After a stroke or a nerve injury many people can't open or close one hand. They need hundreds of repetitions a day, mostly alone at home. We want an air-driven rehabilitation glove for a weak left hand, size L, with a second glove for the sound right hand that leads the exercise. Our table unit, which exists already, supplies the air.

The wearer has one good hand and must put both gloves on without help. The palm should stay free to feel and hold things. A therapist may want any finger left out of an exercise. Resting or pressing the sound hand on a table must not move the weak one.

We sell online. The set travels in a plain parcel, and a small fault should be put right with a cheap spare rather than a new set. It is worn indoors on warm, sweaty skin.

The maker is a sewn-goods firm with plastics moulding. It can't make hollow parts in thermoplastic polyurethane, and moulds should be few.

| Item | Target or limit |
|---|---|
| Volume | 30,000 sets a year |
| Making cost, both gloves | 20 euros at most |
| Hand | 165–190 mm long, 80–100 mm wide, fingers about 20 mm apart |
| Curl from straight | fingers at least 170°, thumb 120° |
| Stretch past straight, glove empty | at least 40° |
| Load at each fingertip | 0.1 kg |
| Closing stroke | 10 s at most |
| Life | 100,000 strokes |
| Mass, both gloves | 300 g at most |
| Reach from the unit | at least 1 m |
| Air | +150 and −85 kPa, each within 10 and 3 kPa; 6 litres a minute |
| Air socket | one, 5.7 mm bore, slots for two 2.4 mm pins, 8.5 mm across |
| Sensor socket | 3.5 mm stereo, 5 V; signal to change by at least 0.5 V |

# The design

**What a finger asks for**

The load is 0.1 kg, or 1 N, at each fingertip. On a long finger the tip lies about 88 mm from the first joint that moves, so that joint needs 1 N × 88 mm = 0.09 N·m. A stiff hand resists as well, so I want about twice that. The glove must also pull the fingers open, which rules out anything that only pushes.

**Push and pull from one air line**

A flat fabric bladder on the back of each finger is cheap and curls well. Under −85 kPa it goes flat and pulls on nothing, so it loses. A bellows pushes under pressure and pulls under vacuum.

A bellows alone would only get longer. I hold it in rings on a strip that can bend but keeps its length, sewn along the back of the finger. As the bellows lengthens, the strip curls toward the palm. The drive runs along the backs of the digits, so the palm stays open. The wearer's own knuckles are the pivots.

**How big the bellows can be**

Fingers 20 mm apart leave room for an 18 mm crest. With an 11 mm root the mean diameter is about 14.2 mm, or 158 mm². That gives 24 N at 150 kPa and 13 N at −85 kPa. The bellows axis is 14 mm above the cloth and 13.25 mm above the middle of the 1.5 mm strip. The gross torque is 24 N × 13.25 mm = 0.32 N·m closing and 0.18 N·m opening. Stretching the folds takes a share that grows with the curl. I estimate that 0.14 to 0.21 N·m is left at the ends of the ranges, still to be measured.

**Counting the runs**

Rings stand 16.9 mm apart, with four folds between each two. Long fingers have seven runs of folds, the little finger six and the thumb five. The first two runs of each finger, and the first of the thumb, are tacked down on the back of the hand, which takes the reaction.

The folds are blown packed, so vacuum draws the empty glove back into an arch of 12° a run. From straight, each free run then curls 43° on the long fingers, 49° on the little finger and 36° on the thumb. In total:

- long fingers: 5 × 43 = 215°
- little finger: 4 × 49 = 196°
- thumb: 4 × 36 = 144°

**Bellows and guides**

The maker can't form hollow parts in polyurethane, so the bellows is soft PVC of 85 Shore A, blow moulded in one piece with a 0.47 mm wall. Every fold turns on a full radius, because a sharp crease would crack first. The plain necks are 11 mm in ring bores of 10.7 mm. The folds on either side keep each neck in its ring.

Strip, rings and end caps are one TPU injection moulding, made straight. At the little finger's 49° the strip strains by 1.5 × 0.86 / (2 × 9.9) = 6.5%, which TPU of 85 Shore A takes easily. Index, middle and ring finger share one length, so three guide moulds and three bellows moulds serve all five digits. That choice comes from the cost limit.

Vacuum pulls on the tip cap, so the shut end of the bellows is bonded there. With the pull of the stretched folds added I estimate 25 N, which on about 110 mm² of side is 0.23 MPa. At the other end an ABS nipple is bonded into the neck and takes the tube.

**Leaving a finger out**

A solenoid valve for each finger would need five coils and their wiring on a weak hand, and would strain the 20 euros. Five lines from the unit are ruled out by its single socket. Instead one hose feeds a PVC manifold across the wrist, and each finger has a small hand valve. The handle lies along the tube when open and turns 90° to shut.

A valve that only shut would trap the air of a curled finger and hold the finger bent until it was opened, even with the unit off. That can hurt a weak hand. So the plug has a groove 1.4 mm wide in its side, which one mould half forms. At shut it faces the finger's port and lets the air out to the room under the handle. When open it lies against plain rubber, almost 2 mm from either port. The liner bulges a little into the groove, so how fast a finger empties has to be timed. A handle left halfway leaks air from all the fingers; it needs a click at each end, not in the model yet.

The acetal plug turns in an EPDM liner squeezed by a fifth, so neither moulding needs a ground fit. Both plug and body are injection moulded.

The air path narrows to 2.2 mm in the air plug. At 100 cm³/s that is 26 m/s, which costs under 1 kPa, so small bores and stock 6.5 × 4 mm tube will do. In full curl, bellows and lines hold about 120 cm³. Going from −85 to +150 kPa takes some 290 cm³ of free air, about 3 s at the pump's full flow.

**Gloves that one hand can put on**

The power glove is 2 mm neoprene. The palm is two wings with an opening between them, drawn together by one strap. The cuff, the panels, the strap and the tab are faced with loop pile, so the hook patch holds wherever it lands. Flat pieces are die-cut; panels and fingertips that curve two ways are stretched over pads and trimmed.

The right-hand glove is thinner stretch laminate, 184 mm round inside its cuff at rest. A hand 100 mm wide, about 50 mm thick with the thumb folded in, is 242 mm round and doesn't pass through that. A slit with a flap hooked over it would let the hand in, but the weak hand would have to close the flap, and it can't. Elastic in a 4 mm slit would have to stretch more than fifteenfold.

So the back is open 36 mm wide down to the cuff, and an elastic insert spans the opening, sewn down on both sides. It has 51 mm between its seams and must give 242 − 184 = 58 mm, which draws it to 109 / 51 = 2.1 times its length. Soft knitted elastic that stretches to 2.5 times does that. Ahead of the opening the glove is 193 mm round and the knuckles about 219 mm, so the laminate itself stretches by 14% there.

**Reading the sound hand**

Pressure pads in the palm would answer to a table top. A flex sensor over the index knuckle answers only to bending. It is glued at its board end and slides in two loops, so the cloth doesn't drag on it. At 25 kΩ flat, over a 22 kΩ resistor that the board still lacks, it gives 5 × 22/47 = 2.3 V. I expect about 1.6 V in a fist. A sewn sleeve takes the pull of the lead before it reaches the solder.

**Needles first, air second**

All sewing on the power glove is finished before a bellows goes in, so no needle comes near one. The empty guides are held by 74 tacks. Each bellows is leak-tested, wetted with alcohol and drawn through its rings from the base; its tip is glued as it goes home, then the nipple is bonded in. Valves, tubes, manifold and hose follow.

A faulty valve comes off by pulling two tubes from their barbs, and its clip slides off for greasing. A bellows is bonded at both ends and can't be changed cleanly. Both ends must instead be held in the guide by fastenings that come apart, at some cost in the moulds. They have to be tested beyond 25 N, and so has drawing a spare through the rings at home.

**Check against the brief**

- Volume: to be tested. Moulds and cutting dies suit 30,000 sets; drawing 150,000 bellows through their rings is the slow step.
- Cost: not costed. Hand valves, shared finger lengths and stock tube serve it; 74 tacks a glove work against it.
- Hand size: to be tested at both ends. There is about 110 mm of room across the knuckles for the widest hand; on a 165 mm hand the fingertips may sit loosely.
- Curl: to be tested. The ranges give at least 196° against 170° on a finger and 144° against 120° on the thumb, if the estimated torque is there.
- Stretch past straight: met under vacuum, 48° at the least.
- Fingertip load: to be tested. A long finger needs 0.09 N·m, against an estimated 0.18 at the end of its range.
- Stroke: to be tested, since the pump's flow falls as pressure rises.
- Life: to be tested. The folds are the part in doubt.
- Mass: about 265 g by estimate; to be weighed.
- Reach: met by the lead, 1.2 m against 1 m. About 0.2 m of the hose goes round the arm, so its 1.2 m leaves barely 1 m and must be made longer; the drawing leaves out part of the hose.
- Air supply: to be tested, vacuum above all. I estimate that the bellows wall buckles only just beyond the unit's −88 kPa when a digit is held at the end of its range. Warm PVC is softer, so a wall thicker than 0.47 mm must be worked out, with the torque it costs. First samples need a vacuum test at 35 °C.
- Air socket: met. The O-ring is squeezed by 20% in the 5.7 mm bore, and the two 2.4 mm pins are 8.5 mm across.
- Sensor signal: to be tested; 0.7 V expected.
- Parcel: to be tested. The valves stand up from the wrist and take the first knock.
- Putting on alone: to be tested with both gloves. The weak hand has nothing to close. At full stretch the insert opens the right-hand cuff to 184 + 1.5 × 51 = 260 mm, against the 242 mm of the widest hand. Whether the sound hand can work its way in with no other hand to hold the cuff is the part in doubt.
- Cheap spares: met for a valve or the air plug, missed for a bellows and for the bend sensor, glued and sewn to its glove. That too needs fastenings that come apart.
- Sweaty skin: to be tested. The sensor is sealed, but how to wash the power glove has to be worked out.
- Sound hand on a table: to be tested, as leaning may bend the knuckle.
- Few moulds: 13 in all; the maker has yet to say whether that will do.

One more weak spot remains. Folds only 2.1 mm apart need mould fins 0.5 mm thick at the tip, which will want care.

Not yet in the model that follows:

- detachable bellows: holds up the guide moulds, and so release
- thicker bellows wall: holds up the bellows moulds
- 22 kΩ resistor and detachable sensor: hold up the right-hand glove
- click at each end of a valve's turn: holds up the moulds for valve plug and body
- longer hose: holds up only the cutting of that tube

design.py (build123d, millimetres) builds the pieces and their assembly, and ends with product, the parts list, where each made piece names the folder of its shop programs. Its other words: bodies: what moves as one, the first standing still; joins: how the copies of a body hold; joints: a tree, each at 0 in the pose drawn; holds_by: the pair that keeps a setting, or hand, or load; flexible: thin and springy; stops: copies that meet at the end of a range; springs: their two ends; cables: drawn only; order: each copy with the way it comes from, and how far; show: about six seconds of the product at work; stands: false if it is held, hung or bolted down; mounted: what a wall, door or bench holds; beside: lies by the product; tube: a soft hose that may be pinched shut; flexes: a piece that bends as the hinge; slings: cloth or cord fast to two bodies; yearly: how many are made in a year; spec: the ratings, loads, sizes and flows of such a product; drives: what moves each axis; tools: tool points with their payload. Part 1 of 2:

FILE: design.py
"""Pneumatic hand rehabilitation glove, left hand, size L, arched back under vacuum, with its right-hand mirror glove. The pump unit stands apart and is left out."""
import math

from build123d import *


# ---- Guides: one straight moulding for each digit, a strip with its rings and caps, in TPU of 85 Shore A.
# Each digit is bent on one arch; a station is an angle along it, with X to the tip and Z away from the finger.
# A guide and a bellows are each made and fitted whole. The assembly lists them in lengths, one for each link, so that they can bend; where two lengths meet there is no joint
ARCH = 81  # radius of the guides' underside with the folds packed
STEP = 12  # degrees from ring to ring
WEB = 1.5  # the strip between two rings, which bends and keeps its length
GUIDE_W = 16
RING_L, BASE_RING_L, CAP_L = 7, 9, 16
AXIS_H = 14  # bellows axis above the fabric
BORE, LEAD_IN = 10.7, 0.5  # it grips the bellows' necks by 3%
EDGE_R = 0.8
DRAFT, FACE_DRAFT = 0.7, 2  # of the guides' sides and of the rings' faces
TACK_OFF, TACK_SPAN, NEEDLE_D = 1.8, 9, 1.2  # a bar tack passes through the strip on each side of every ring
EYE_IN, EYE_H = 1.6, 2.2  # an end tack passes through an eye across each end of the guide
BOND = 0.05  # glue line
CORING_W, CORING_H = 10, 5.5  # pocket under each ring and cap

# ---- Bellows: one straight blown tube for each digit, shut at its tip, with a plain neck for each ring.
# It is soft PVC of 85 Shore A (E = 25 MPa), which bonds to the nipple; the blow moulder runs no TPU
CREST_D, FOLDS, FOLD_PITCH = 18, 4, 2.1
FOLD_WALL, CREST_R, ROOT_R = 0.47, 0.75, 0.25  # the wall stays round under vacuum, and every fold turns on a full radius, outside and inside
NECK_D = 11  # also the folds' roots
INLET_AT, TIP_END, TIP_R = -3, 7.5, 3  # its open end in the base and its shut end in the tip cap, from their stations
TIP_D, TIP_TAPER = BORE - 2 * BOND, 0.6  # the shut end tapers to a peg whose side and end are bonded in the tip cap, so that vacuum pulls the cap along

# ---- Air line: stock tube 6.5 x 4 on spigots and barbs
TUBE_D, TUBE_BORE = 6.5, 4
SPIGOT_D, SPIGOT_L, AIR_D = 4.6, 7, 2.5
NIPPLE_D, NIPPLE_FLANGE, NIPPLE_NOSE, NIPPLE_WALL = 12.6, 1.8, 5.5, 1.2
COMB_D, COMB_L, COMB_PITCH, COMB_BRANCH, COMB_END_D = 7.5, 42, 11, 7, 5
PLUG_NOSE_D, PLUG_NOSE_L, PLUG_CORE_D, PLUG_GRIP_D, PLUG_GRIP_L = 5.5, 12, 8, 12, 14  # air plug
PLUG_RIB, PLUG_RIBS, PLUG_AIR_D, PLUG_PINS_MEET, PIN_DRAFT = 2, 4, 2.2, 12, 0.5
SEAL_BORE, SEAL_CORD, SEAL_GROOVE, SEAL_AT = 4, 1, 1.4, 8  # O-ring 4 x 1, squeezed by 20% in the unit's socket of 5.7
SEAL_ROOT_D = 4.1
BAYONET_D, BAYONET_SPAN, BAYONET_AT = 2.4, 8.5, 3.2  # two pins that twist into that socket

# ---- Hand valve: a greased plug that turns in a rubber liner
BARREL_D, BARREL_TOP, BARREL_FOOT = 10, 7, 5
SEAT_D, STEM_D, SEAT_TAPER = 7.2, 5.3, 0.5  # at the port
LINER_T, LINER_L, LINER_GRIP, LINER_PORT_D = 1.2, 6, 0.05, 3  # squeezed by 21%, it grows to 7.4 long
KEY_W, KEY_H = 1.4, 0.5  # two keys keep the liner from turning; they stand on ledges level with the ports, so it grows evenly both ways
COLLAR_AT = 3.8  # the seat's floor lies this far below the ports and the plug's collar as far above: they trap the grown liner within 0.1
PORT_X, BARB_D, BARB_STEM_D, BARB_L = 5.6, 4.8, 4.2, 3.5
HUB_D, HUB_TOP, HUB_DISH_D, HUB_DISH, HUB_CORE_D = 10, 13, 5.5, 3, 2.4
VENT_W, VENT_FLOOR = 1.4, 1.9  # a groove in the plug's side, from the ports' level up to the stop lugs' room; its floor lies this far from the axis
HANDLE_L, HANDLE_W, HANDLE_H = 24, 3.2, 3.6
LUG_W, LUG_H = 2.4, 2.5  # two quarter-turn stops
GROOVE_D, CLIP_D, CLIP_T, CLIP_BARB, TAIL_L = 4, 9, 1.5, 0.35, 1.3  # the clip under the barrel keeps the plug in
VALVE_PLAY, PLUG_LEAD = 0.2, 0.6  # on each running face; chamfers that ease the plug into the liner

# ---- Fabric: neoprene. All the black cloth of the power glove, its strap and its tab are faced with loop pile, so the hook patch holds wherever it lands
CLOTH, BUTT = 2, 0.6
BACK_W, LONG_GAPS, SHORT_GAPS = 24, 2, 1  # a finger's back, and how many folded lengths it spans
POCKET_AT, SEAM_DROP, TIP_FROM = -11, 3.4, -26  # a fingertip's flat seam lies under this station, counted from the tip cap's
# x, half width, how far the back lies below the arch, depth of the belly below the seam
TIP_ROWS = [(-32, 11.8, 0, 10.6), (-26, 12, 0, 12.8), (-20, 12.3, 0, 14.6), (-14, 12.5, 0, 15.8), (-8, 12.7, 0, 16.4), (-2, 12.8, 0, 16.5), (4, 12.8, 0, 16.1), (10, 12.7, 0, 15.3),
            (16, 12.4, 0, 13.9), (21.5, 11.6, 0.1, 12.1), (26.5, 10, 0.6, 9.6), (30, 8.1, 2.2, 7.3), (32.5, 6.1, 4.8, 5.1), (34.5, 3.4, 8.4, 2.6)]
TIP_FULL = {1: (4.4, 5.8), -1: (2.4, 2.5)}  # of back and belly, outside and inside
POCKET_MOUTH, SHORT_MOUTH, MOUTH_SWEEP, MOUTH_R = -20, -13, 5, 10
BAND_W, WINDOW_W, WINDOW_L, WINDOW_R = 6, 15, 7.5, 6
CUFF_W, CUFF_H, CUFF_R = 74, 60, 26  # outside
CUFF_SEAM, CUFF_END, CUFF_SLANT, HEM_W = 2, 40, -7, 9
STRAP_W, STRAP_AT, STRAP_SLANT, STRAP_FROM, STRAP_END, STRAP_END_R = 26, 2, 12, -10, -12, 7
TAB_W, TAB_FROM, TAB_TO = 30, 26, -28
HOOK_T, HOOK_W, HOOK_TOP, HOOK_FOOT = 1, 19, -2, -23
UNDERLAP_W, UNDERLAP_FROM, UNDERLAP_TO, UNDERLAP_R = 62, 22, 54, 12
THREAD, STITCH, STITCH_W = 0.5, 3, 2.8
TACK_W = 0.8
TACK_WING = [(8.2, 1.75), (10.8, -0.6), (12.2, -2.4), (12.7, -5)]  # across and up, from the strip's edge to the pocket's seam
# x, little finger's edge, thumb's edge, height, fullness on each side
BACK_ROWS = [(9, -37, 37, 30, 2.7, 2.7), (0, -37, 37, 30, 2.7, 2.7), (-9, -37, 37, 30, 2.7, 2.7), (-18, -40.5, 39.5, 29.2, 2.4, 5.9), (-27, -47, 42.5, 25.4, 2.1, 4.7),
             (-36, -52, 44.5, 23.3, 2.1, 3.6), (-45, -56, 47, 21, 2.3, 3.5), (-54, -58.5, 50.5, 20, 3, 3.1), (-63, -59.5, 53, 19.9, 3.6, 3), (-72, -60, 54.5, 20.7, 3.8, 2.6),
             (-81, -60.5, 55, 22.1, 3.9, 2.8), (-90, -60.5, 55.5, 23, 3.9, 3)]  # the back lies against all five guides
PALM_DEPTHS = [(30, 2.7, 2.7), (30, 2.7, 2.7), (30, 2.7, 2.7), (29, 2.4, 2.5), (27.5, 2.3, 3.1), (25.5, 2.3, 3.4), (23, 2.3, 3), (20.5, 2.3, 2.7), (18.5, 2.3, 2.4), (16, 2.3, 2.3)]
PALM_ROWS = [(*row[:3], *depth) for row, depth in zip(BACK_ROWS, PALM_DEPTHS)]
BACK_EDGE = [(-66, -66), (-64, -49), (-56, -44), (-61, -32), (-70.5, -27), (-74.5, -3), (-80, -2), (-80, 21), (-65, 21), (-62, 43.5), (-50, 43.5), (-41, 50), (-41, 66)]  # round the knuckles
PALM_EDGE = [(-64, -66), (-62, -53), (-49, -45), (-34, -32), (-16, 0), (-34, 34), (-38, 52)]  # the open palm; both edges cross the steep flanks nearly squarely
BACK_EDGE_R, PALM_EDGE_R, PALM_HEM = 2, 3, 7
WEB_CORNERS = [(-70, 44.5, 18), (-50, 43.5, 14), (-46, 45.5, 10), (-43, 47.5, 2.5), (-50, 53, -5)]  # from the index along the back panel to the thumb
WEB_HOLLOW = 4
TAB_STITCH_L, TAB_STITCH_AT = 8, 22  # its place is an angle round the cuff's corner

# ---- Mirror glove, for the sound right hand: flat blanks, rolled and sewn. Its back is open from the oval to the cuff, under an elastic insert
MIRROR_L, MIRROR_WRIST, MIRROR_KNUCKLES, MIRROR_R = 130, (70, 36), (90, 24), 11  # outside, wide and high; 184 round inside the cuff at rest
MIRROR_CLOTH, TAPE_T = 1.5, 1
BINDING_W, BINDING_T = 6, 0.4  # tape 14 wide, folded over the edge
FORKS = [(-129, -20), (-130, 2), (-124, 24)]  # mouths of the gussets between the finger stalls
STALL_SIDES, FORK_L, GUSSET_W, GUSSET_H = (-125, -114), 22, 8, 26.5
THUMB_AT, THUMB_ANGLE, THUMB_D, THUMB_L = (-32, -23), 36, 24, 64
OVAL_AT, OVAL_L, OVAL_W, SLIT_Y, SLIT_W = (-57, 4), 32, 40, 4, 36
INSERT_W, INSERT_FROM, INSERT_TO = 50, -21, 35  # elastic across the slit, with 51 between its seams; it stretches to 2.5 times that and lets 260 round through the cuff
HEEL_AT, HEEL_L, HEEL_W, HEEL_T, HEEL_R = (-58, 7), 68, 38, 2, 13

# ---- Bend sensor, on the back of that glove over the index knuckle. X runs along it to the wrist, from the board's front end
SENSOR_X, SENSOR_LEAN = -50, 25  # its lean is an angle round the glove's edge
FLEX_L, FLEX_W, FLEX_T, FLEX_PITCH, FLEX_PIN_D, FLEX_PINS_AT = 73.7, 6.35, 0.45, 2.54, 0.6, 2  # 2.2 inch flex sensor
BOARD_L, BOARD_W, BOARD_T, BOARD_R, BOARD_HOLE = 15, 7, 0.8, 0.5, 1
PAD_PITCH, PAD_X, PAD_HOLE = 2, 13, 0.8  # holes for the lead's three cores
SHRINK_T, SHRINK_ROWS = 0.35, [(-71, 7.6, 1.3, 0.6), (-5, 7.6, 1.3, 0.6), (-1, 8.4, 4.1, 1), (17, 8.4, 4.1, 1), (22, 4.1, 4.1, 2), (27, 4.1, 4.1, 2)]  # x, wide, high, corner
LOOP_D, LOOP_L, LOOP_ARC, LOOP_FOOT_ANGLE, LOOP_SINK, LOOPS_AT = 10, 12, 130, 35, 2.2, (-65, -20)  # the strip slides in two loops as the finger bends
LEAD_D, SLEEVE_L, SLEEVE_ARC, SLEEVE_FOOT_ANGLE, SLEEVE_AT = 3.4, 16, 170, 25, 36  # the sleeve is sewn down tight over the lead and takes its pull
SADDLE_FOOT = 3  # seam allowance of loops and sleeve
JACK_D, JACK_L, JACK_GRIP_D, JACK_GRIP_L = 3.5, 14, 8, 22  # 3.5 mm jack plug
COIL_R, COIL_TURNS = 38, 4.5  # the lead is 1.2 m long, to reach the table unit; its slack lies coiled behind the cuff

# ---- Where things stand. The hand is held clear of the table, on which the hose and the mirror glove lie
WRIST = Pos(-20, 3, 64.1) * Rot(0, 13, 0)
# first station x, y, z, splay, slope, roll, folded lengths, how many of them lie on the hand, curl of each of the others
DIGITS = {
    "index": (-44, 30.5, 94, 5, -8, -7, 7, 2, 55),
    "middle": (-60, 13, 95, 0, 2, -1, 7, 2, 55),
    "ring": (-53, -7, 94.3, -8, -0.5, 3, 7, 2, 55),
    "little": (-38.5, -27, 89.3, -20, -6, 24, 6, 2, 61),
    "thumb": (-41, 44.2, 75, 15, -32, -88, 5, 1, 48)}  # 45 degrees below the palm's plane
# x, y, z, yaw, pitch, roll; each valve stands a little behind its neighbour, so that the handles can be shut in any order
VALVES = {"index": (-3, 22, 104.5, 17, 4, -21), "middle": (-1, 7.5, 106, 9, 2, -5), "ring": (0.5, -6.5, 106, 1, 7, 13), "little": (4.5, -20.5, 105.5, -12, 6, 29),
          "thumb": (-3, 52, 92, 8, -16, -85)}
COMB = Pos(39, 0, 100) * Rot(0, 12, 0)
HOSE_OUT, HOSE_IN = 18, 60  # straight on from the manifold and from the plug, to the first corner
HOSE_WAY = [(80, -66, 54), (104, 10, TUBE_D / 2), (76, 108, TUBE_D / 2)]
HOSE_BENDS = [18, 22, 40, 40, 110]
AIR_PLUG = Pos(-200, 12, PLUG_GRIP_D / 2) * Rot(0, 0, 232)
MIRROR_SPLAY, MIRROR_SLOPE = (math.degrees(math.atan(abs(front - rear) / 2 / MIRROR_L)) for rear, front in zip(MIRROR_WRIST, MIRROR_KNUCKLES))
MIRROR = Pos(15, 250, HEEL_T) * Rot(0, -MIRROR_SLOPE, 0) * Pos(0, 0, MIRROR_WRIST[1] / 2)  # it lies on its heel pad
JACK = Pos(10, 311, JACK_GRIP_D / 2) * Rot(0, 0, 180)
COIL = JACK * Pos(-55, COIL_R, (LEAD_D - JACK_GRIP_D) / 2)

HALF_RING = RING_L / 2
RING_PITCH = (2 * ARCH - WEB) * math.tan(math.radians(STEP / 2))
RING_FACE = HALF_RING - AXIS_H * math.tan(math.radians(FACE_DRAFT))  # at the bellows axis
TIP_FRONT = CAP_L - HALF_RING
RUN_L = 2 * (ARCH - AXIS_H) * math.sin(math.radians(STEP / 2))  # of the bellows, from neck to neck
KINK = NECK_D / 2 * math.tan(math.radians(STEP / 2))  # how much longer a bent neck is on its outer side
GROOVE_TOP = -BARREL_FOOT - VALVE_PLAY / 2
GROOVE_FOOT = GROOVE_TOP - CLIP_T - VALVE_PLAY
LONG = [digit for digit, row in DIGITS.items() if row[6] == 7]
SHORT = [digit for digit in DIGITS if digit not in LONG]
RUNS = {digit: row[6] for digit, row in DIGITS.items()}
ON_BASE = (Align.CENTER, Align.CENTER, Align.MIN)


def tan(angle):
    return math.tan(math.radians(angle))


def station(angle):
    return Pos(0, 0, ARCH) * Rot(0, -angle, 0) * Pos(0, 0, -ARCH)


def on_arch(angle, height=0, along=0):
    """x and z of a point at a station."""
    point = (station(angle) * Pos(along, 0, height)).position
    return point.X, point.Z


def seat(digit, k=0):
    """Where ring k of a digit stands; the base cap is ring 0."""
    x, y, z, splay, slope, roll = DIGITS[digit][:6]
    return Pos(x, y, z) * Rot(0, 0, 180 - splay) * Rot(0, -slope, 0) * Rot(-roll, 0, 0) * station(k * STEP)


def tip_seat(digit):
    return seat(digit, DIGITS[digit][6])


def valve_seat(digit):
    x, y, z, yaw, pitch, roll = VALVES[digit]
    return Pos(x, y, z) * Rot(0, 0, -yaw) * Rot(0, pitch, 0) * Rot(roll, 0, 0)


def turned(profile, axis=Axis.X):
    """A body of revolution from (place along the axis, diameter) pairs."""
    with BuildPart(mode=Mode.PRIVATE) as body:
        with BuildSketch(Plane.XZ):
            points = [(profile[0][0], 0), *((at, d / 2) for at, d in profile), (profile[-1][0], 0)]
            with BuildLine():
                Polyline(*(points if axis == Axis.X else [p[::-1] for p in points]), close=True)
            make_face()
        revolve(axis=axis)
    return body.part


def arch_band(start, end, top, bottom, width):
    """A piece of the arch between two stations and two heights."""
    with BuildPart() as band:
        with BuildSketch(Plane.XZ):
            with BuildLine():
                for height in (top, bottom):
                    ThreePointArc(*(on_arch(angle, height) for angle in (start, (start + end) / 2, end)))
                for angle in (start, end):
                    Line(on_arch(angle, top), on_arch(angle, bottom))
            make_face()
        extrude(amount=width / 2, both=True)
    return band.part


def guide_section(start, end):
    """The round-topped outline of rings and caps, drawn along the finger."""
    half, lean, below = GUIDE_W / 2, tan(DRAFT), 4
    crown = half - AXIS_H * lean
    with BuildPart() as bar:
        with BuildSketch(Plane.YZ.offset(start)):
            with BuildLine():
                Polyline((-crown, AXIS_H), (-half - below * lean, -below), (half + below * lean, -below), (crown, AXIS_H))
                TangentArc((crown, AXIS_H), (-crown, AXIS_H), tangent=(-lean, 1))
            make_face()
        extrude(amount=end - start)
    return bar.part


def guide_post(rear, front):
    """A ring or cap before it is bored."""
    ends = [[(x + way * z * tan(FACE_DRAFT), z) for z in (0, AXIS_H + GUIDE_W)] for x, way in ((rear, 1), (front, -1))]
    with BuildPart() as post:
        with BuildSketch(Plane.XZ):
            with BuildLine():
                Polyline(*ends[0], *ends[1][::-1], close=True)
            make_face()
        extrude(amount=GUIDE_W, both=True)
        add(guide_section(rear - 1, front + 1), mode=Mode.INTERSECT)
        faces = post.faces().filter_by(GeomType.PLANE).sort_by(Axis.X)
        fillet([edge for face in (faces[0], faces[-1]) for edge in face.edges() if edge.center().Z > 1], EDGE_R)
    return post.part


def post_ends(digit, k):
    """Rear and front of ring k, from its station."""
    base = HALF_RING - (CAP_L if digit in LONG else BASE_RING_L)
    return base if k == 0 else -HALF_RING, TIP_FRONT if k == RUNS[digit] else HALF_RING


def tack_places(digit, k):
    """Where the strip is tacked behind and before ring k, from its station."""
    return [x for x, there in ((-HALF_RING - TACK_OFF, k > 0), (HALF_RING + TACK_OFF, k < RUNS[digit])) if there]


def eye_place(digit, k):
    """Of the eye in the first or last ring, from its station."""
    rear, front = post_ends(digit, k)
    return front - EYE_IN if k else rear + EYE_IN


def guide_eye(digit, k, reach=0):
    return Pos(k * RING_PITCH + eye_place(digit, k), 0, EYE_H) * Cylinder(NEEDLE_D / 2, 2 * (GUIDE_W + reach), rotation=(90, 0, 0), mode=Mode.PRIVATE)


def guide_recesses(digit):
    """What the mould forms from below: the corings and the holes for the bar tacks."""
    with BuildPart() as recesses:
        with BuildSketch():
            for k in range(RUNS[digit] + 1):
                rear, front = post_ends(digit, k)
                with Locations((k * RING_PITCH + (rear + front) / 2, 0)):
                    RectangleRounded((front - rear - 1) / 2, CORING_W, 1)
        extrude(amount=CORING_H, taper=2)
        with Locations(*[(k * RING_PITCH + x, 0) for k in range(RUNS[digit] + 1) for x in tack_places(digit, k)]):
            with GridLocations(0, TACK_SPAN, 1, 2):
                Cylinder(NEEDLE_D / 2, WEB, align=ON_BASE)
    return recesses.part


def guide_bore(digit, reach=0):
    """One straight passage from the nipple's seat to the floor in the tip cap; reach lengthens it into the open."""
    shoulder, floor = INLET_AT - BOND, RUNS[digit] * RING_PITCH + TIP_END + BOND
    rear, seat_d = post_ends(digit, 0)[0], NIPPLE_D + 2 * BOND
    mouth = rear + AXIS_H * tan(FACE_DRAFT)
    profile = [(rear - reach, seat_d + 2 * LEAD_IN), (mouth, seat_d + 2 * LEAD_IN), (mouth + LEAD_IN, seat_d + 2 * BOND), (shoulder, seat_d), (shoulder, BORE), (floor, BORE)]
    return turned(profile).moved(Pos(0, 0, AXIS_H))


def whole_guide(digit, bored=True):
    """A digit's guide as it leaves the mould, with the base's station at the origin."""
    last = RUNS[digit]
    rim = BORE + 2 * LEAD_IN
    mouths = turned([(RING_FACE - LEAD_IN, BORE), (RING_FACE, rim), (RING_PITCH - RING_FACE, rim), (RING_PITCH - RING_FACE + LEAD_IN, BORE)])
    with BuildPart() as guide:
        add(guide_section(0, last * RING_PITCH))
        Box(2 * last * RING_PITCH, 2 * GUIDE_W, WEB, align=ON_BASE, mode=Mode.INTERSECT)  # the strip
        for k in range(last + 1):
            with Locations((k * RING_PITCH, 0)):
                add(guide_post(*post_ends(digit, k)))
        with Locations(*[(k * RING_PITCH, 0, AXIS_H) for k in range(last)]):
            add(mouths, mode=Mode.SUBTRACT)  # a lead-in on both faces of each ring
        add(guide_recesses(digit), mode=Mode.SUBTRACT)
        if bored:
            add([guide_bore(digit), guide_eye(digit, 0), guide_eye(digit, last)], mode=Mode.SUBTRACT)
    return guide.part


def guide_length(digit, k, bored=True):
    """The part of a guide that moves with ring k, from the middle of one gap to the middle of the next."""
    rear, front = RING_PITCH * (2 if k == 0 else 0.5), RING_PITCH * (2 if k == RUNS[digit] else 0.5)
    with BuildPart() as length:
        with Locations((-k * RING_PITCH, 0)):
            add(whole_guide(digit, bored))
        with Locations(((front - rear) / 2, 0)):
            Box(rear + front, 2 * GUIDE_W, 4 * AXIS_H, mode=Mode.INTERSECT)
    return length.part


def make_base_cap():
    return guide_length("middle", 0)


def make_base_ring():
    return guide_length("little", 0)


def make_ring_link():
    return guide_length("middle", 3)


def make_tip_cap():
    return guide_length("thumb", RUNS["thumb"])


def whole_bellows(runs, wall=0):
    """The skin of a bellows as it leaves the mould or, with wall, the room in it. It lies along X, with the middle of its first neck at the origin."""
    root, crest = ROOT_R + wall, CREST_R - wall
    valley, ridge = NECK_D / 2 + ROOT_R, CREST_D / 2 - CREST_R  # centres of the two radii
    flank = math.degrees(math.atan2(ridge - valley, FOLD_PITCH / 2) + math.asin((ROOT_R + CREST_R) / math.hypot(ridge - valley, FOLD_PITCH / 2)))
    crests = [(k + 0.5) * RUN_L + (n - (FOLDS - 1) / 2) * FOLD_PITCH for k in range(runs) for n in range(FOLDS)]
    inlet, tip, neck = INLET_AT - wall, runs * RUN_L + TIP_END - wall, NECK_D / 2 - wall
    shoulder, peg = runs * RUN_L + KINK, TIP_D / 2 - wall
    with BuildPart() as skin:
        with BuildSketch():
            with BuildLine():
                last = Line((inlet, 0), (inlet, neck)) @ 1
                for x in crests:
                    rise = CenterArc((x - FOLD_PITCH / 2, valley), root, -90, flank)
                    top = CenterArc((x, ridge), crest, 90 - flank, 2 * flank)
                    fall = CenterArc((x + FOLD_PITCH / 2, valley), root, -90 - flank, flank)
                    if (rise @ 0 - last).length > BOND:
                        Line(last, rise @ 0)
                    Line(rise @ 1, top @ 1)
                    Line(top @ 0, fall @ 0)
                    last = fall @ 1
                last = Polyline(last, (shoulder, neck), (shoulder + TIP_TAPER, peg)) @ 1
                FilletPolyline(last, (tip, peg), (tip, 0), radius=TIP_R - wall)
                Line((tip, 0), (inlet, 0))
            make_face()
        revolve(axis=Axis.X)
    return skin.part


def bellows_length(start, end):
    """A length of a bellows with one run of folds."""
    with BuildPart() as length:
        add(whole_bellows(1))
        add(whole_bellows(1, FOLD_WALL), mode=Mode.SUBTRACT)
        with Locations(((start + end) / 2, 0)):
            Box(end - start, 2 * CREST_D, 2 * CREST_D, mode=Mode.INTERSECT)
    return length.part


def make_bellows_inlet():
    return bellows_length(INLET_AT, 0)


def make_bellows():
    """It is drawn straight, and the bend is left to the necks, where it runs into the next length"""
    return bellows_length(-KINK, RUN_L + KINK)


def make_bellows_tip():
    return bellows_length(RUN_L, RUN_L + TIP_END + 1)


def run_seat(digit, k):
    """Of the run of folds that ends in ring k."""
    return seat(digit, k - 1) * Pos(0, 0, AXIS_H) * Rot(0, -STEP / 2, 0)


def nipple_air():
    hollow = NECK_D - 2 * (FOLD_WALL + NIPPLE_WALL)
    return [(-NIPPLE_FLANGE - SPIGOT_L, AIR_D - 0.2), (0, AIR_D), (0, hollow - 0.2), (NIPPLE_NOSE, hollow)]


def make_nipple():
    """Its nose is bonded in the bellows' inlet and backs it against the grip of the base's bore; its flange stops on the shoulder there. The tube goes over the spigot."""
    nose, end = NECK_D - 2 * FOLD_WALL, -NIPPLE_FLANGE - SPIGOT_L
    with BuildPart() as nipple:
        add(turned([(end, SPIGOT_D - 0.6), (end + 1, SPIGOT_D - 0.15), (-NIPPLE_FLANGE, SPIGOT_D), (-NIPPLE_FLANGE, NIPPLE_D), (0, NIPPLE_D), (0, nose),
                    (NIPPLE_NOSE - 1, nose - 2 * BOND), (NIPPLE_NOSE, nose - 1)]))
        add(turned(nipple_air()), mode=Mode.SUBTRACT)
    return nipple.part


def tapered(d, *heights):
    """Profile points of the valve's taper, whose diameter at the port is d."""
    return [(z, d + 2 * z * tan(SEAT_TAPER)) for z in heights]


def liner_keys(top):
    with BuildPart() as keys:
        with BuildSketch():
            Rectangle(KEY_W, SEAT_D + 2 * KEY_H)
        extrude(amount=top, taper=-SEAT_TAPER)
    return keys.part


def valve_bore():
    """The liner's seat with its keyways, over the floor that guides the plug's foot."""
    with BuildPart() as bore:
        add(turned([*tapered(STEM_D + 2 * VALVE_PLAY, -BARREL_FOOT, -COLLAR_AT), *tapered(SEAT_D, -COLLAR_AT, BARREL_TOP - 0.3), *tapered(SEAT_D + 0.6, BARREL_TOP)], Axis.Z))
        add(liner_keys(BARREL_TOP))
    return bore.part


def barb(start):
    end = start + SPIGOT_L
    return [(start, BARB_STEM_D), (end - BARB_L, BARB_STEM_D), (end - BARB_L, BARB_D), (end, TUBE_BORE)]


def make_valve_body(bored=True):
    """The plug's axis is Z and the air runs along X."""
    side = [(PORT_X, TUBE_D), *barb(PORT_X)]
    with BuildPart() as body:
        add(turned([(-BARREL_FOOT, BARREL_D - 2 * BARREL_FOOT * tan(1)), (0, BARREL_D), (BARREL_TOP, BARREL_D - 2 * BARREL_TOP * tan(1))], Axis.Z))
        add(turned([(-x, d) for x, d in side[::-1]] + side))
        add(valve_bore(), mode=Mode.SUBTRACT)
        with PolarLocations(0, 2):
            with Locations((-LUG_W / 2, -LUG_W / 2, BARREL_TOP - LUG_H)):
                Box(BARREL_D, BARREL_D, LUG_H, align=(Align.MIN, Align.MIN, Align.MIN), mode=Mode.SUBTRACT)  # a stop lug's quarter turn
        if bored:
            Cylinder(AIR_D / 2, 2 * (PORT_X + SPIGOT_L), rotation=(0, 90, 0), mode=Mode.SUBTRACT)
    return body.part


def liner_bore(reach=0):
    return turned(tapered(SEAT_D + 2 * (LINER_GRIP - LINER_T), -LINER_L / 2 - reach, LINER_L / 2 + reach), Axis.Z)


def make_valve_liner(bored=True):
    with BuildPart() as liner:
        add(turned(tapered(SEAT_D + 2 * LINER_GRIP, -LINER_L / 2, LINER_L / 2), Axis.Z))
        add(liner_keys(LINER_L / 2))
        add(liner_bore(), mode=Mode.SUBTRACT)
        if bored:
            Cylinder(LINER_PORT_D / 2, BARREL_D, rotation=(0, 90, 0), mode=Mode.SUBTRACT)
    return liner.part


def hub_coring():
    return turned([(AIR_D, HUB_CORE_D), (HUB_TOP - HUB_DISH, HUB_CORE_D + 0.4), (HUB_TOP - HUB_DISH, HUB_DISH_D - 0.3), (HUB_TOP, HUB_DISH_D)], Axis.Z)


def make_valve_plug(bored=True):
    tail, under, wings = GROOVE_FOOT - TAIL_L, BARREL_TOP + VALVE_PLAY, HUB_TOP - HANDLE_H
    with BuildPart() as plug:
        add(turned([*tapered(STEM_D - 1, tail), *tapered(STEM_D, tail + PLUG_LEAD, GROOVE_FOOT), (GROOVE_FOOT, GROOVE_D), (GROOVE_TOP, GROOVE_D), *tapered(STEM_D - 0.6, GROOVE_TOP),
                    *tapered(STEM_D, GROOVE_TOP + PLUG_LEAD, COLLAR_AT), *tapered(SEAT_D - 2 * VALVE_PLAY, COLLAR_AT, under), (under, HUB_D - 0.1), (wings, HUB_D),
                    (HUB_TOP - 0.5, HUB_D - 0.2), (HUB_TOP, HUB_D - 1.2)], Axis.Z))
        with BuildSketch(Plane.XY.offset(wings)):
            SlotOverall(HANDLE_L, HANDLE_W)
        extrude(amount=HANDLE_H - 0.6, taper=2)
        with Locations((0, 0, under - LUG_H)):
            Box(HUB_D - 0.6, LUG_W, LUG_H, align=ON_BASE)  # stop lugs
        with Locations((0, VENT_FLOOR, 0)):
            Box(VENT_W, HUB_D, under, align=(Align.CENTER, Align.MIN, Align.MIN), mode=Mode.SUBTRACT)  # at shut, this vent faces the finger's port
        add(hub_coring(), mode=Mode.SUBTRACT)
        if bored:
            Cylinder(AIR_D / 2, HUB_D, rotation=(0, 90, 0), mode=Mode.SUBTRACT)
    return plug.part


def make_valve_clip():
    """It snaps sideways into the plug's groove, and is pushed off again to grease or change the liner."""
    mouth = GROOVE_D / 2 - CLIP_BARB
    with BuildPart() as clip:
        with BuildSketch():
            Circle(CLIP_D / 2)
            Circle(GROOVE_D / 2 + BOND / 2, mode=Mode.SUBTRACT)
            Polygon((0, -mouth), (GROOVE_D / 2, -mouth), (CLIP_D / 2, -mouth - 0.8), (CLIP_D / 2, mouth + 0.8), (GROOVE_D / 2, mouth), (0, mouth), align=None, mode=Mode.SUBTRACT)
        extrude(amount=-CLIP_T)
    return clip.part


def comb_branches():
    return [(1.5 - k) * COMB_PITCH for k in range(4)]


def make_manifold(bored=True):
    """The run lies along Y, from the hose to the thumb's tube; four branches point to the fingers."""
    end = [(COMB_L / 2, COMB_D), (COMB_L / 2, COMB_END_D), (COMB_L / 2 + SPIGOT_L, COMB_END_D)]
    with BuildPart() as comb:
        add(turned([(-x, d) for x, d in end[::-1]] + end), rotation=(0, 0, 90))
        with Locations(*[(0, y) for y in comb_branches()]):
            add(turned([(-COMB_BRANCH - SPIGOT_L, SPIGOT_D), (-COMB_BRANCH, SPIGOT_D), (-COMB_BRANCH, TUBE_D + 0.3), (0, TUBE_D + 0.3)]))
        if bored:
            add(comb_run_air(), mode=Mode.SUBTRACT)
            add(comb_branch_air(), mode=Mode.SUBTRACT)
    return comb.part


def pin_hole(start, meet, end, d):
    """A passage formed by two drafted pins that meet where it is narrowest."""
    return turned([(x, d + 2 * abs(x - meet) * tan(PIN_DRAFT)) for x in (start, meet, end)])


def comb_run_air(reach=0):
    end = COMB_L / 2 + SPIGOT_L + reach
    return pin_hole(-end, 0, end, AIR_D - 0.1).rotate(Axis.Z, 90)


def comb_branch_air(reach=0):
    end = COMB_BRANCH + SPIGOT_L + reach
    with BuildPart() as air:
        with Locations(*[(0, y) for y in comb_branches()]):
            add(turned([(-end, PLUG_AIR_D + 2 * end * tan(PIN_DRAFT)), (0, PLUG_AIR_D)]))
    return air.part


def plug_air(reach=0):
    return pin_hole(-SPIGOT_L - reach, PLUG_PINS_MEET, PLUG_GRIP_L + PLUG_NOSE_L + reach, PLUG_AIR_D)


def make_air_plug(bored=True):
    pitch, nose = (PLUG_GRIP_L - PLUG_RIB) / (PLUG_RIBS - 1), PLUG_GRIP_L + PLUG_NOSE_L
    ribs = [(k * pitch + x, d) for k in range(PLUG_RIBS) for x, d in ((0, PLUG_CORE_D), (0.1, PLUG_GRIP_D), (PLUG_RIB - 0.1, PLUG_GRIP_D), (PLUG_RIB, PLUG_CORE_D))]
    groove = [(PLUG_GRIP_L + SEAL_AT + way * SEAL_GROOVE / 2, d) for way, d in ((-1, PLUG_NOSE_D), (-1, SEAL_ROOT_D), (1, SEAL_ROOT_D), (1, PLUG_NOSE_D))]
    with BuildPart() as plug:
        add(turned([*((-x, d) for x, d in barb(0)[::-1]), *ribs, (PLUG_GRIP_L, PLUG_NOSE_D), *groove, (nose - 0.6, PLUG_NOSE_D), (nose, PLUG_NOSE_D - 1)]))
        with Locations((PLUG_GRIP_L + BAYONET_AT, 0, 0)):
            Cylinder(BAYONET_D / 2, BAYONET_SPAN)
        if bored:
            add(plug_air(), mode=Mode.SUBTRACT)
    return plug.part


def make_o_ring():
    with BuildPart() as ring:
        Torus((SEAL_BORE + SEAL_CORD) / 2, SEAL_CORD / 2)
    return ring.part


def tube_along(path):
    with BuildPart() as tube:
        with BuildSketch(Plane(path @ 0, z_dir=path % 0)):
            Circle(TUBE_D / 2)
            Circle(TUBE_BORE / 2, mode=Mode.SUBTRACT)
        sweep(path=path)
    return tube.part


def tube_between(start, end):
    """Soft tube from one shoulder to another, each with X along its spigot; it is straight where it is pushed on."""
    ends = [[(place * Pos(x, 0, 0)).position for x in (BOND, SPIGOT_L + 0.5)] for place in (start, end)]
    out, back = (b - a for a, b in ends)
    with BuildLine() as path:
        Line(*ends[0])
        Spline(ends[0][1], ends[1][1], tangents=(out, -back))
        Line(*ends[1][::-1])
    return tube_along(path.wire())


ABOUT = Rot(0, 0, 180)


def nipple_seat(digit):
    return seat(digit) * Pos(INLET_AT - BOND, 0, AXIS_H)


def make_finger_tube(digit):
    return tube_between(nipple_seat(digit) * Pos(-NIPPLE_FLANGE, 0, 0) * ABOUT, valve_seat(digit) * Pos(-PORT_X, 0, 0) * ABOUT)


def make_feed_tube(digit):
    if digit == "thumb":
        branch = COMB * Pos(0, COMB_L / 2, 0) * Rot(0, 0, 90)
    else:
        branch = COMB * Pos(-COMB_BRANCH, comb_branches()[list(DIGITS).index(digit)], 0) * ABOUT
    return tube_between(valve_seat(digit) * Pos(PORT_X, 0, 0), branch)


def make_hose():
    """The hose is sold 1.2 m long; its length beyond the loop round the arm is left off"""
    start = [(COMB * Pos(0, -COMB_L / 2 - y, 0)).position for y in (BOND, HOSE_OUT)]
    end = [(AIR_PLUG * Pos(-x, 0, 0)).position for x in (HOSE_IN, BOND)]
    with BuildLine() as path:
        FilletPolyline(*start, *HOSE_WAY, *end, radius=HOSE_BENDS)
    return tube_along(path.wire())


def dome_points(x, y0, y1, high, n0, n1, z=0):
    """A half section across X that stands on z; n is 2 for an ellipse and 5 for nearly square, on each side of y = 0."""
    points = []
    for edge, n, order in ((y1, n1, range(8)), (y0, n0, range(8, -1, -1))):
        for k in order:
            c, s = math.cos(k * math.pi / 16), math.sin(k * math.pi / 16)
            reach = (c ** n + s ** n) ** (-1 / n)
            points.append(Vector(x, edge * c * reach, z + high * s * reach))
    return points


def lofted(grid):
    """A body through half sections, each given by its points."""
    sections = []
    for points in grid:
        up = Vector(0, 0, (points[8].Z - points[0].Z) * math.pi / 16)
        sections.append(Face(Wire([Edge.make_spline(points, [up, -up], parameters=list(range(len(points))), scale=False), Edge.make_line(points[-1], points[0])])))
    with BuildPart() as body:
        loft(sections)
    return body.part


def neighbours(items):
    return zip(items[:1] + items[:-1], items, items[1:] + items[-1:])


def dome(rows, side=1, grow=0, past=0):
    """Half of a fingertip's shape, above (1) or below (-1) z = 0; grow offsets its skin, and past lets it run through z = 0."""
    grid = []
    for a, (x, *sizes, n0, n1), b in neighbours(rows):
        y0, y1, high = (size + math.copysign(1, size) * grow * math.hypot(1, (b[i] - a[i]) / (b[0] - a[0])) for i, size in enumerate(sizes, 1))
        grid.append(dome_points(x, y0, y1, side * (high + past), n0, n1, -side * past))
    return lofted(grid)


def hand(side, inside=False):
    """The hand's back (1) or palm (-1), or the room in it. A row is put midway between each two, on a cubic through their neighbours, so that the loft runs fair."""
    rows = BACK_ROWS if side > 0 else PALM_ROWS
    run = [[2 * a - b for a, b in zip(*rows[:2])], *rows, [2 * b - a for a, b in zip(*rows[-2:])]]
    mids = [[(9 * (b + c) - a - d) / 16 for a, b, c, d in zip(*run[k:k + 4])] for k in range(len(rows) - 1)]
    grid = [dome_points(x, y0, y1, side * high, n0, n1) for x, y0, y1, high, n0, n1 in [row for pair in zip(rows, mids) for row in pair] + rows[-1:]]
    if not inside:
        return lofted(grid)
    lining = []
    for rear, row, front in neighbours(grid):
        lining.append([])
        for (before, point, after), a, b in zip(neighbours(row), rear, front):
            inward = Vector(side, 0, 0).cross(after - before).normalized()
            lining[-1].append(point + inward * CLOTH * math.hypot(1, (b - a).dot(inward) / (b - a).X))
        for rim in (0, -1):
            lining[-1][rim].Z = -side * BUTT  # it runs through the seam's plane
    return lofted(lining)


def prism(sketch):
    with BuildPart() as body:
        extrude(sketch, amount=80, dir=(0, 0, 1), both=True)
    return body.part


def panel_plan(edge, radius, rear=CUFF_SEAM - BOND):
    """A panel seen from above, from the cuff's seam to its front edge."""
    with BuildSketch() as plan:
        with BuildLine():
            FilletPolyline((rear, -70), (edge[0][0], -70), *edge[1:-1], (edge[-1][0], 70), (rear, 70), radius=radius, close=True)
        make_face()
    return plan.sketch


def make_back_panel():
    with BuildPart() as panel:
        add(hand(1))
        add(hand(1, inside=True), mode=Mode.SUBTRACT)
        add(prism(panel_plan(BACK_EDGE, BACK_EDGE_R)), mode=Mode.INTERSECT)
    return panel.part


def palm_plan(side, rear=CUFF_SEAM - BOND):
    """The palm's wing on the little finger's side (-1) or the thumb's (1). The glove opens between them."""
    with BuildSketch() as plan:
        add(panel_plan(PALM_EDGE, PALM_EDGE_R, rear))
        with Locations((0, side * (CUFF_W + BUTT / 2))):
            Rectangle(4 * CUFF_W, 2 * CUFF_W, mode=Mode.INTERSECT)
    return plan.sketch


def palm_wing(side):
    with BuildPart() as panel:
        add(hand(-1))
        add(hand(-1, inside=True), mode=Mode.SUBTRACT)
        add(prism(palm_plan(side)), mode=Mode.INTERSECT)
    return panel.part


def make_palm_panel():
    return palm_wing(-1)


def make_thenar_panel():
    return palm_wing(1)


def web_plane():
    index, *_, rear, thumb = (Vector(corner) for corner in WEB_CORNERS)
    return Plane(rear, x_dir=index - rear, z_dir=(index - rear).cross(thumb - rear))


def web_plan():
    corners = [tuple(web_plane().to_local_coords(Vector(corner)))[:2] for corner in WEB_CORNERS]
    with BuildSketch() as plan:
        with BuildLine():
            Polyline(*corners)
            SagittaArc(corners[-1], corners[0], -WEB_HOLLOW)
        make_face()
    return plan.sketch


def make_thumb_web():
    """The cloth in the fork between thumb and index."""
    with BuildPart() as web:
        extrude(web_plan(), amount=CLOTH, dir=(0, 0, 1))
    return web.part


def over_cuff(point):
    """How far a point lies outside the cuff."""
    return math.hypot(max(abs(point.Y) - CUFF_W / 2 + CUFF_R, 0), max(abs(point.Z) - CUFF_H / 2 + CUFF_R, 0)) - CUFF_R


def wrist(layer):
    with BuildPart(mode=Mode.PRIVATE) as body:
        with BuildSketch(Plane.YZ):
            RectangleRounded(CUFF_W + 2 * layer, CUFF_H + 2 * layer, CUFF_R + layer)
        extrude(amount=CUFF_W, both=True)
    return body.part


def wrist_faces(shape, layer):
    return [face for face in shape.faces() if abs(over_cuff(face.center()) - layer) < 0.001]


def wrist_patch(layer, thick, outline):
    """Cloth round the wrist with square-cut edges. Its outside lies layer over the cuff, within the body outline."""
    with BuildPart() as patch:
        thicken(wrist_faces(wrist(layer) & outline, layer), amount=-thick)
    return patch.part


def slanted(x0, x1, slant0, slant1):
    """The room between two leaning planes across the wrist."""
    with BuildPart() as room:
        with BuildSketch(Plane.XZ):
            Polygon(*[(x + z * tan(slant), z) for x, slant, z in ((x0, slant0, -CUFF_H), (x1, slant1, -CUFF_H), (x1, slant1, CUFF_H), (x0, slant0, CUFF_H))], align=None)
        extrude(amount=CUFF_W, both=True)
    return room.part


def cuff_outline(start, slant):
    with BuildPart() as outline:
        add(slanted(start, CUFF_END, slant, CUFF_SLANT))
        with Locations((0, 0, -CUFF_H / 2)):
            Box(4 * CUFF_END, BUTT, 4 * CLOTH, mode=Mode.SUBTRACT)  # the opening under the wrist
    return outline.part


def make_cuff():
    return wrist_patch(0, CLOTH, cuff_outline(CUFF_SEAM, 0))


def make_cuff_hem():
    return wrist_patch(TAPE_T, TAPE_T, cuff_outline(CUFF_END - HEM_W, CUFF_SLANT))


def strap_x(z):
    return STRAP_AT + z * tan(STRAP_SLANT)


def make_wrist_strap():
    """Sewn to the little finger's side of the opening, it crosses that and goes round the wrist. Its free end hooks into the pile of cuff and panels."""
    with BuildPart() as outline:
        add(slanted(STRAP_AT - STRAP_W / 2, STRAP_AT + STRAP_W / 2, STRAP_SLANT, STRAP_SLANT))
        with BuildSketch():
            with Locations((0, STRAP_END - STRAP_END_R)):
                Rectangle(4 * STRAP_W, STRAP_FROM - STRAP_END + STRAP_END_R, align=(Align.CENTER, Align.MIN))
            with Locations((strap_x(-CUFF_H / 2 - CLOTH), STRAP_END)):
                RectangleRounded(STRAP_W + 0.6, 4 * STRAP_END_R, STRAP_END_R, align=(Align.CENTER, Align.MAX), mode=Mode.SUBTRACT)
        extrude(amount=-CUFF_H, mode=Mode.SUBTRACT)
    return wrist_patch(CLOTH, CLOTH, outline.part)


def make_cuff_tab():
    """Sewn on along one end, it lies over the strap and under the valves."""
    with BuildPart() as outline:
        with BuildSketch():
            with Locations((strap_x(CUFF_H / 2) + 1, (TAB_FROM + TAB_TO) / 2)):
                RectangleRounded(TAB_W, TAB_FROM - TAB_TO, STRAP_END_R)
        extrude(amount=CUFF_H)
    return wrist_patch(2 * CLOTH, CLOTH, outline.part)


def make_underlap():
    """Sewn to one side of the cuff's opening, it lies under the other and stands out behind."""
    with BuildPart() as outline:
        with BuildSketch():
            with Locations(((UNDERLAP_FROM + UNDERLAP_TO) / 2, 0)):
                RectangleRounded(UNDERLAP_TO - UNDERLAP_FROM, UNDERLAP_W, UNDERLAP_R)
        extrude(amount=-CUFF_H)
    return wrist_patch(-CLOTH, CLOTH, outline.part)


def hook_outline(inset):
    half, top, foot = HOOK_W / 2 - inset, HOOK_TOP - inset, HOOK_FOOT + inset / 2
    return [(strap_x(z) + x, z) for x, z in ((-half, foot), (half, foot), (half, top), (-half, top))]


def make_hook_patch():
    """Its hooks sink into the loop pile of the cuff and the panels: 400 mm2 hold about 30 N in shear."""
    with BuildPart() as outline:
        with BuildSketch(Plane.XZ):
            Polygon(*hook_outline(0), align=None)
        extrude(amount=CUFF_W)
    return wrist_patch(HOOK_T / 2, HOOK_T, outline.part)


def make_box_stitch():
    """A running stitch round the hook patch: it shows for half of each stitch."""
    corners = [Vector(*corner) for corner in hook_outline(1 + THREAD / 2)]
    sides = [(a, b, round((b - a).length / STITCH)) for a, b in zip(corners, corners[1:] + corners[:1])]
    with BuildPart() as stitch:
        add(wrist(CLOTH + THREAD / 2))
        with BuildSketch(Plane.XZ):
            with Locations(*[a + (b - a) * k / count for a, b, count in sides for k in range(count)]):
                Rectangle(STITCH / 2, STITCH / 2)
        extrude(amount=CUFF_W, mode=Mode.INTERSECT)
        add(wrist(CLOTH - THREAD / 5))
        add(wrist(CLOTH - THREAD * 3 / 4), mode=Mode.SUBTRACT)
        with BuildSketch(Plane.XZ):
            Polygon(*hook_outline(1), align=None)
            Polygon(*hook_outline(1 + THREAD), align=None, mode=Mode.SUBTRACT)
        extrude(amount=CUFF_W, mode=Mode.INTERSECT)
    return stitch.part


def back_span(gaps):
    return 0, (gaps + 0.5) * STEP + 0.2


def finger_back(gaps):
    """From under the last ring on the hand to the tip's back."""
    with BuildPart() as back:
        add(arch_band(*back_span(gaps), 0, -CLOTH, BACK_W))
    return back.part


def make_finger_back():
    return finger_back(LONG_GAPS)


def make_short_back():
    return finger_back(SHORT_GAPS)


def fingertip(side, inside=False):
    """The shape of a fingertip above (1) or below (-1) its seam, or the room in it."""
    full = TIP_FULL[side][inside]
    rows = [(x, -half, half, ARCH - math.sqrt(ARCH ** 2 - x * x) + SEAM_DROP - sag if side > 0 else belly, full, full) for x, half, sag, belly in TIP_ROWS]
    return dome(rows[:-1], side, -CLOTH, 0.5) if inside else dome(rows, side)


def tip_plan(rear=TIP_FROM):
    with BuildSketch() as plan:
        with Locations((rear, 0)):
            Rectangle(ARCH, 2 * BACK_W, align=(Align.MIN, Align.CENTER))
    return plan.sketch


def half_moon(sill, width, length, radius):
    with BuildSketch() as opening:
        with BuildLine():
            FilletPolyline((sill, -width / 2), (sill + length, 0), (sill, width / 2), radius=radius)
            Line((sill, width / 2), (sill, -width / 2))
        make_face()
    return opening.sketch


def pocket_plan(mouth):
    """The mouth sweeps back at the sides; a window lies in front of its band."""
    with BuildSketch() as plan:
        add(tip_plan())
        add(half_moon(mouth - 4 * MOUTH_SWEEP, 4 * BACK_W, 4 * MOUTH_SWEEP + 0.5, MOUTH_R), mode=Mode.SUBTRACT)
        add(half_moon(mouth + BAND_W, WINDOW_W, WINDOW_L, WINDOW_R), mode=Mode.SUBTRACT)
    return plan.sketch


def tip_shell(side, plan):
    with BuildPart() as shell:
        add(fingertip(side))
        add(fingertip(side, inside=True), mode=Mode.SUBTRACT)
        add(prism(plan), mode=Mode.INTERSECT)
    return shell.part


def make_tip_back():
    return tip_shell(1, tip_plan())


def make_finger_pocket():
    return tip_shell(-1, pocket_plan(POCKET_MOUTH))


def make_short_pocket():
    return tip_shell(-1, pocket_plan(SHORT_MOUTH))


def pocket_seat(digit):
    return tip_seat(digit) * station(POCKET_AT) * Pos(0, 0, -SEAM_DROP)


def zigzag(points):
    """One stitch from each point to the next."""
    length = (points[1] - points[0]).length + THREAD / 2
    with BuildPart() as seam:
        for first, size in enumerate((THREAD, THREAD + 0.1)):
            with Locations(*[Plane((a + b) / 2, z_dir=b - a) for a, b in zip(points[first::2], points[first + 1::2])]):
                Box(size, size, length)
    return seam.part


def make_pocket_seam():
    """Zigzag stitches across the butted edges of back and pocket."""
    rim = Wire(fingertip(1).faces().sort_by(Axis.Z)[0].edges().sort_by(Axis.X)[1:])
    count = round(2 * rim.length / STITCH)
    points = [rim @ (k / count) + (0, 0, STITCH_W / 2 * (-1) ** k) for k in range(count + 1)]
    return zigzag([p for p in points if p.X > TIP_FROM + 0.5])

def back_seam(gaps):
    """Zigzag stitches over the sides and the rear edge of a finger's back."""
    start, end = back_span(gaps)
    half, across = BACK_W / 2, round(2 * BACK_W / STITCH)
    side = range(math.ceil(start), math.ceil(end))
    course = [*((angle, -half) for angle in side[::-1]), *((start, BACK_W * k / across - half) for k in range(1, across)), *((angle, half) for angle in side)]
    return zigzag([(station(angle) * Pos(0, y, -0.1 - (CLOTH - 0.1) * ((k + side[-1]) % 2))).position for k, (angle, y) in enumerate(course)])


def make_back_seam():
    return back_seam(LONG_GAPS)


def make_short_seam():
    return back_seam(SHORT_GAPS)


def make_cross_seam():
    """Zigzag stitches across the butted ends of a finger's back and its tip's back"""
    count = round(2 * BACK_W / STITCH)
    return zigzag([Vector(STITCH_W / 2 * (-1) ** k, (k - count / 2) * STITCH / 2, -THREAD / 2) for k in range(count + 1)])


def spaced(line):
    """Points along a line, half a stitch apart."""
    count = round(2 * line.length / STITCH)
    return [line @ (k / count) for k in range(count + 1)]


def make_web_seam():
    """Zigzag stitches over the edge of the thumb's web, all round."""
    return zigzag([point + (0, 0, CLOTH * (k % 2)) for k, point in enumerate(spaced(web_plan().wire())[:-1])])


def make_cuff_seam():
    """Zigzag stitches hold the hem down."""
    ring = RectangleRounded(CUFF_W + TAPE_T, CUFF_H + TAPE_T, CUFF_R + TAPE_T / 2).wire()
    points = sorted((point for point in spaced(ring)[1:] if point.Y > 0 or abs(point.X) > BUTT), key=lambda point: math.atan2(point.X, point.Y))
    return zigzag([Vector(CUFF_END - HEM_W + point.Y * tan(CUFF_SLANT) + STITCH_W / 2 * (-1) ** k, point.X, point.Y) for k, point in enumerate(points)])


def make_tab_stitch():
    """A short, wide zigzag sews the tab to the strap."""
    place = Pos(strap_x(CUFF_H / 2), CUFF_R - CUFF_W / 2, CUFF_H / 2 - CUFF_R) * Rot(TAB_STITCH_AT, 0, 0) * Pos(0, 0, CUFF_R + 2 * CLOTH - THREAD / 5)
    return zigzag([(place * Pos(x - TAB_STITCH_L / 2, STITCH_W * (-1) ** x, 0)).position for x in range(TAB_STITCH_L + 1)])


def hem_stitch(side):
    """A running stitch that hems a wing of the palm."""
    skin = max(hand(-1).faces(), key=lambda face: face.area)
    edge = Spline(*[Vector(x + PALM_HEM, y) for x, y in PALM_EDGE])
    hits = [skin.find_intersection_points(Axis(point, (0, 0, -1))) for point in spaced(edge)[::2] if side * point.Y > STITCH]
    points = spaced(Spline(*[hit[0][0] for hit in hits if hit]))
    return zigzag([point - skin.normal_at(point) * 1.5 * THREAD * (k % 2) for k, point in enumerate(points)])


def make_palm_stitch():
    return hem_stitch(-1)


def make_thenar_stitch():
    return hem_stitch(1)  # like the palm's


def tack_loop(span, high):
    """Eight turns of thread through a guide and the cloth under it."""
    with BuildPart() as tack:
        with BuildSketch(Plane.YZ):
            with Locations((0, (high - CLOTH) / 2)):
                RectangleRounded(span + THREAD, high + CLOTH + 2 * THREAD, THREAD + 0.1)
                Rectangle(span - THREAD, high + CLOTH, mode=Mode.SUBTRACT)
        extrude(amount=TACK_W / 2, both=True)
    return tack.part


def make_bar_tack():
    """Over the strip and down through its two holes"""
    return tack_loop(TACK_SPAN, WEB)


def make_end_tack():
    """Through the eye and down both sides of the guide's end"""
    return tack_loop(GUIDE_W + THREAD, EYE_H - NEEDLE_D / 2)


def make_pocket_tack():
    """A bar tack that runs on to both sides into the pocket's seam, so that the pocket pulls on the guide itself"""
    wing = [(TACK_SPAN / 2, WEB + THREAD / 2), *TACK_WING]
    with BuildPart() as tack:
        add(make_bar_tack())
        with BuildSketch(Plane.YZ):
            with BuildLine():
                Polyline(*[(y, z + THREAD / 4) for y, z in wing], *[(y - THREAD / 2, z - THREAD / 2) for y, z in wing[::-1]], close=True)
            make_face()
            mirror(about=Plane.YZ)
        extrude(amount=TACK_W / 4, both=True)
    return tack.part


def mirror_form(layer=0):
    """The shape of the mirror glove, with layer added all round. It runs on past both ends."""
    with BuildPart(mode=Mode.PRIVATE) as form:
        for plane, size, angle, mode in ((Plane.XY, MIRROR_WRIST[0], -MIRROR_SPLAY, Mode.ADD), (Plane.XZ, MIRROR_WRIST[1], MIRROR_SLOPE, Mode.INTERSECT)):
            edge = [(x, size / 2 + x * tan(angle) + layer * math.hypot(1, tan(angle))) for x in (BINDING_W, -MIRROR_L - BINDING_W)]
            with BuildSketch(plane):
                Polygon(*edge, *[(x, -half) for x, half in edge[::-1]], align=None)
            extrude(amount=MIRROR_L, both=True, mode=mode)
        fillet(form.edges().sort_by(SortBy.LENGTH)[-4:], MIRROR_R + layer)
    return form.part


def mirror_edge(side):
    """The axis of the round edge between the back and the thumb's side (-1) or the little finger's (1), with X to the wrist and Z square to the back."""
    y, z = (size / 2 - MIRROR_R * math.hypot(1, tan(angle)) for size, angle in zip(MIRROR_WRIST, (MIRROR_SPLAY, MIRROR_SLOPE)))
    return Plane((0, side * y, z), x_dir=(1, -side * tan(MIRROR_SPLAY), tan(MIRROR_SLOPE)), z_dir=(-tan(MIRROR_SLOPE), 0, 1))


def skin_faces(form, shape):
    return [face for face in shape.faces() if form.shell().distance_to(face.center()) < 0.001]


def cloth_on(form, outline, thick):
    """Cloth with square-cut edges, whose outside is the skin of form within the body outline."""
    with BuildPart() as cloth:
        thicken(skin_faces(form, form & outline), amount=-thick)
    return cloth.part


def raised(plan, side=1):
    """All that lies above (1) or below (-1) a plan."""
    with BuildPart() as room:
        extrude(plan, amount=MIRROR_WRIST[1], dir=(0, 0, side))
    return room.part


def thumb_stall():
    return Pos(*THUMB_AT) * Rot(0, 0, 180 + THUMB_ANGLE)


def thumb_form(layer=0):
    return turned([(x, THUMB_D + 2 * layer) for x in (0, THUMB_L + 1)]).moved(thumb_stall())


def make_thumb_back():
    """Half of the set-in thumb, from its seam to its mouth."""
    with BuildSketch() as plan:
        with Locations(thumb_stall()):
            Rectangle(2 * THUMB_L, 2 * THUMB_D)
    return cloth_on(thumb_form(), raised(plan.sketch) - mirror_form(), MIRROR_CLOTH)


def make_thumb_palm():
    with BuildPart() as palm:
        add(make_thumb_back())
        mirror(about=Plane.XY, mode=Mode.REPLACE)
    return palm.part


def keyhole_plan(grow=0):
    """The oval, and the slit from it through the cuff."""
    with BuildSketch() as plan:
        with Locations(OVAL_AT):
            Ellipse(OVAL_L / 2 + grow, OVAL_W / 2 + grow)
        with Locations((OVAL_AT[0], SLIT_Y)):
            Rectangle(BINDING_W - OVAL_AT[0], SLIT_W + 2 * grow, align=(Align.MIN, Align.CENTER))
    return plan.sketch


def mirror_plan(side):
    wide = MIRROR_KNUCKLES[0] / 2 + 1
    with BuildSketch() as plan:
        Polygon((0, wide), (STALL_SIDES[1], wide), *FORKS[::-1], (STALL_SIDES[0], -wide), (0, -wide), align=None)
        with Locations(*FORKS):
            SlotOverall(2 * FORK_L, GUSSET_W, mode=Mode.SUBTRACT)
        if side > 0:
            add(keyhole_plan(), mode=Mode.SUBTRACT)
    return plan.sketch


def mirror_shell(side):
    return cloth_on(mirror_form(), raised(mirror_plan(side), side) - thumb_form(-MIRROR_CLOTH), MIRROR_CLOTH)


def make_mirror_back():
    return mirror_shell(1)


def make_mirror_palm():
    return mirror_shell(-1)


def make_elastic_insert():
    """Sewn to the back along both its cut ends, it stretches to let the hand in, and nothing has to be closed."""
    with BuildSketch() as plan:
        with Locations((-INSERT_W / 2, INSERT_FROM)):
            Rectangle(INSERT_W, INSERT_TO - INSERT_FROM, align=(Align.CENTER, Align.MIN))
    return cloth_on(mirror_form(MIRROR_CLOTH), raised(plan.sketch), MIRROR_CLOTH)


def make_heel_pad():
    with BuildSketch() as plan:
        with Locations(HEEL_AT):
            RectangleRounded(HEEL_L, HEEL_W, HEEL_R)
    return cloth_on(mirror_form(HEEL_T), raised(plan.sketch, -1), HEEL_T)


def binding(band, cloth, seam, layer=0):
    """Tape folded over the edge of a cloth within the body band. Its stitches show as dimples along the line seam."""
    with BuildPart() as dimples:
        with Locations(*spaced(seam)[1::2]):
            Cylinder(TACK_W / 2, 2 * MIRROR_WRIST[1])
        add(mirror_form(layer + BINDING_T / 2), mode=Mode.SUBTRACT)
    with BuildPart() as tape:
        add(mirror_form(layer + BINDING_T))
        add(mirror_form(layer - MIRROR_CLOTH - BINDING_T), mode=Mode.SUBTRACT)
        add(band, mode=Mode.INTERSECT)
        add(cloth, mode=Mode.SUBTRACT)
        add(dimples.part, mode=Mode.SUBTRACT)
    return tape.part


def hem_plan():
    with BuildSketch() as plan:
        with Locations((BINDING_T, 0)):
            Rectangle(BINDING_W, MIRROR_KNUCKLES[0], align=(Align.MAX, Align.CENTER))
    return plan.sketch


def make_oval_binding():
    with BuildSketch() as band:
        add(keyhole_plan(BINDING_W - BINDING_T))
        add(keyhole_plan(-BINDING_T), mode=Mode.SUBTRACT)
        split(bisect_by=Plane.YZ.offset(BINDING_T - BINDING_W), keep=Keep.BOTTOM)
    return binding(raised(band.sketch), make_mirror_back(), keyhole_plan(BINDING_W - 2).wire())


def make_cuff_binding():
    """From one edge of the slit round the wrist to the other."""
    reach = MIRROR_WRIST[0] / 2 - CLOTH
    return binding(prism(hem_plan()) - raised(keyhole_plan()), [make_mirror_back(), make_mirror_palm()], Line((2 - BINDING_W, -reach), (2 - BINDING_W, reach)))
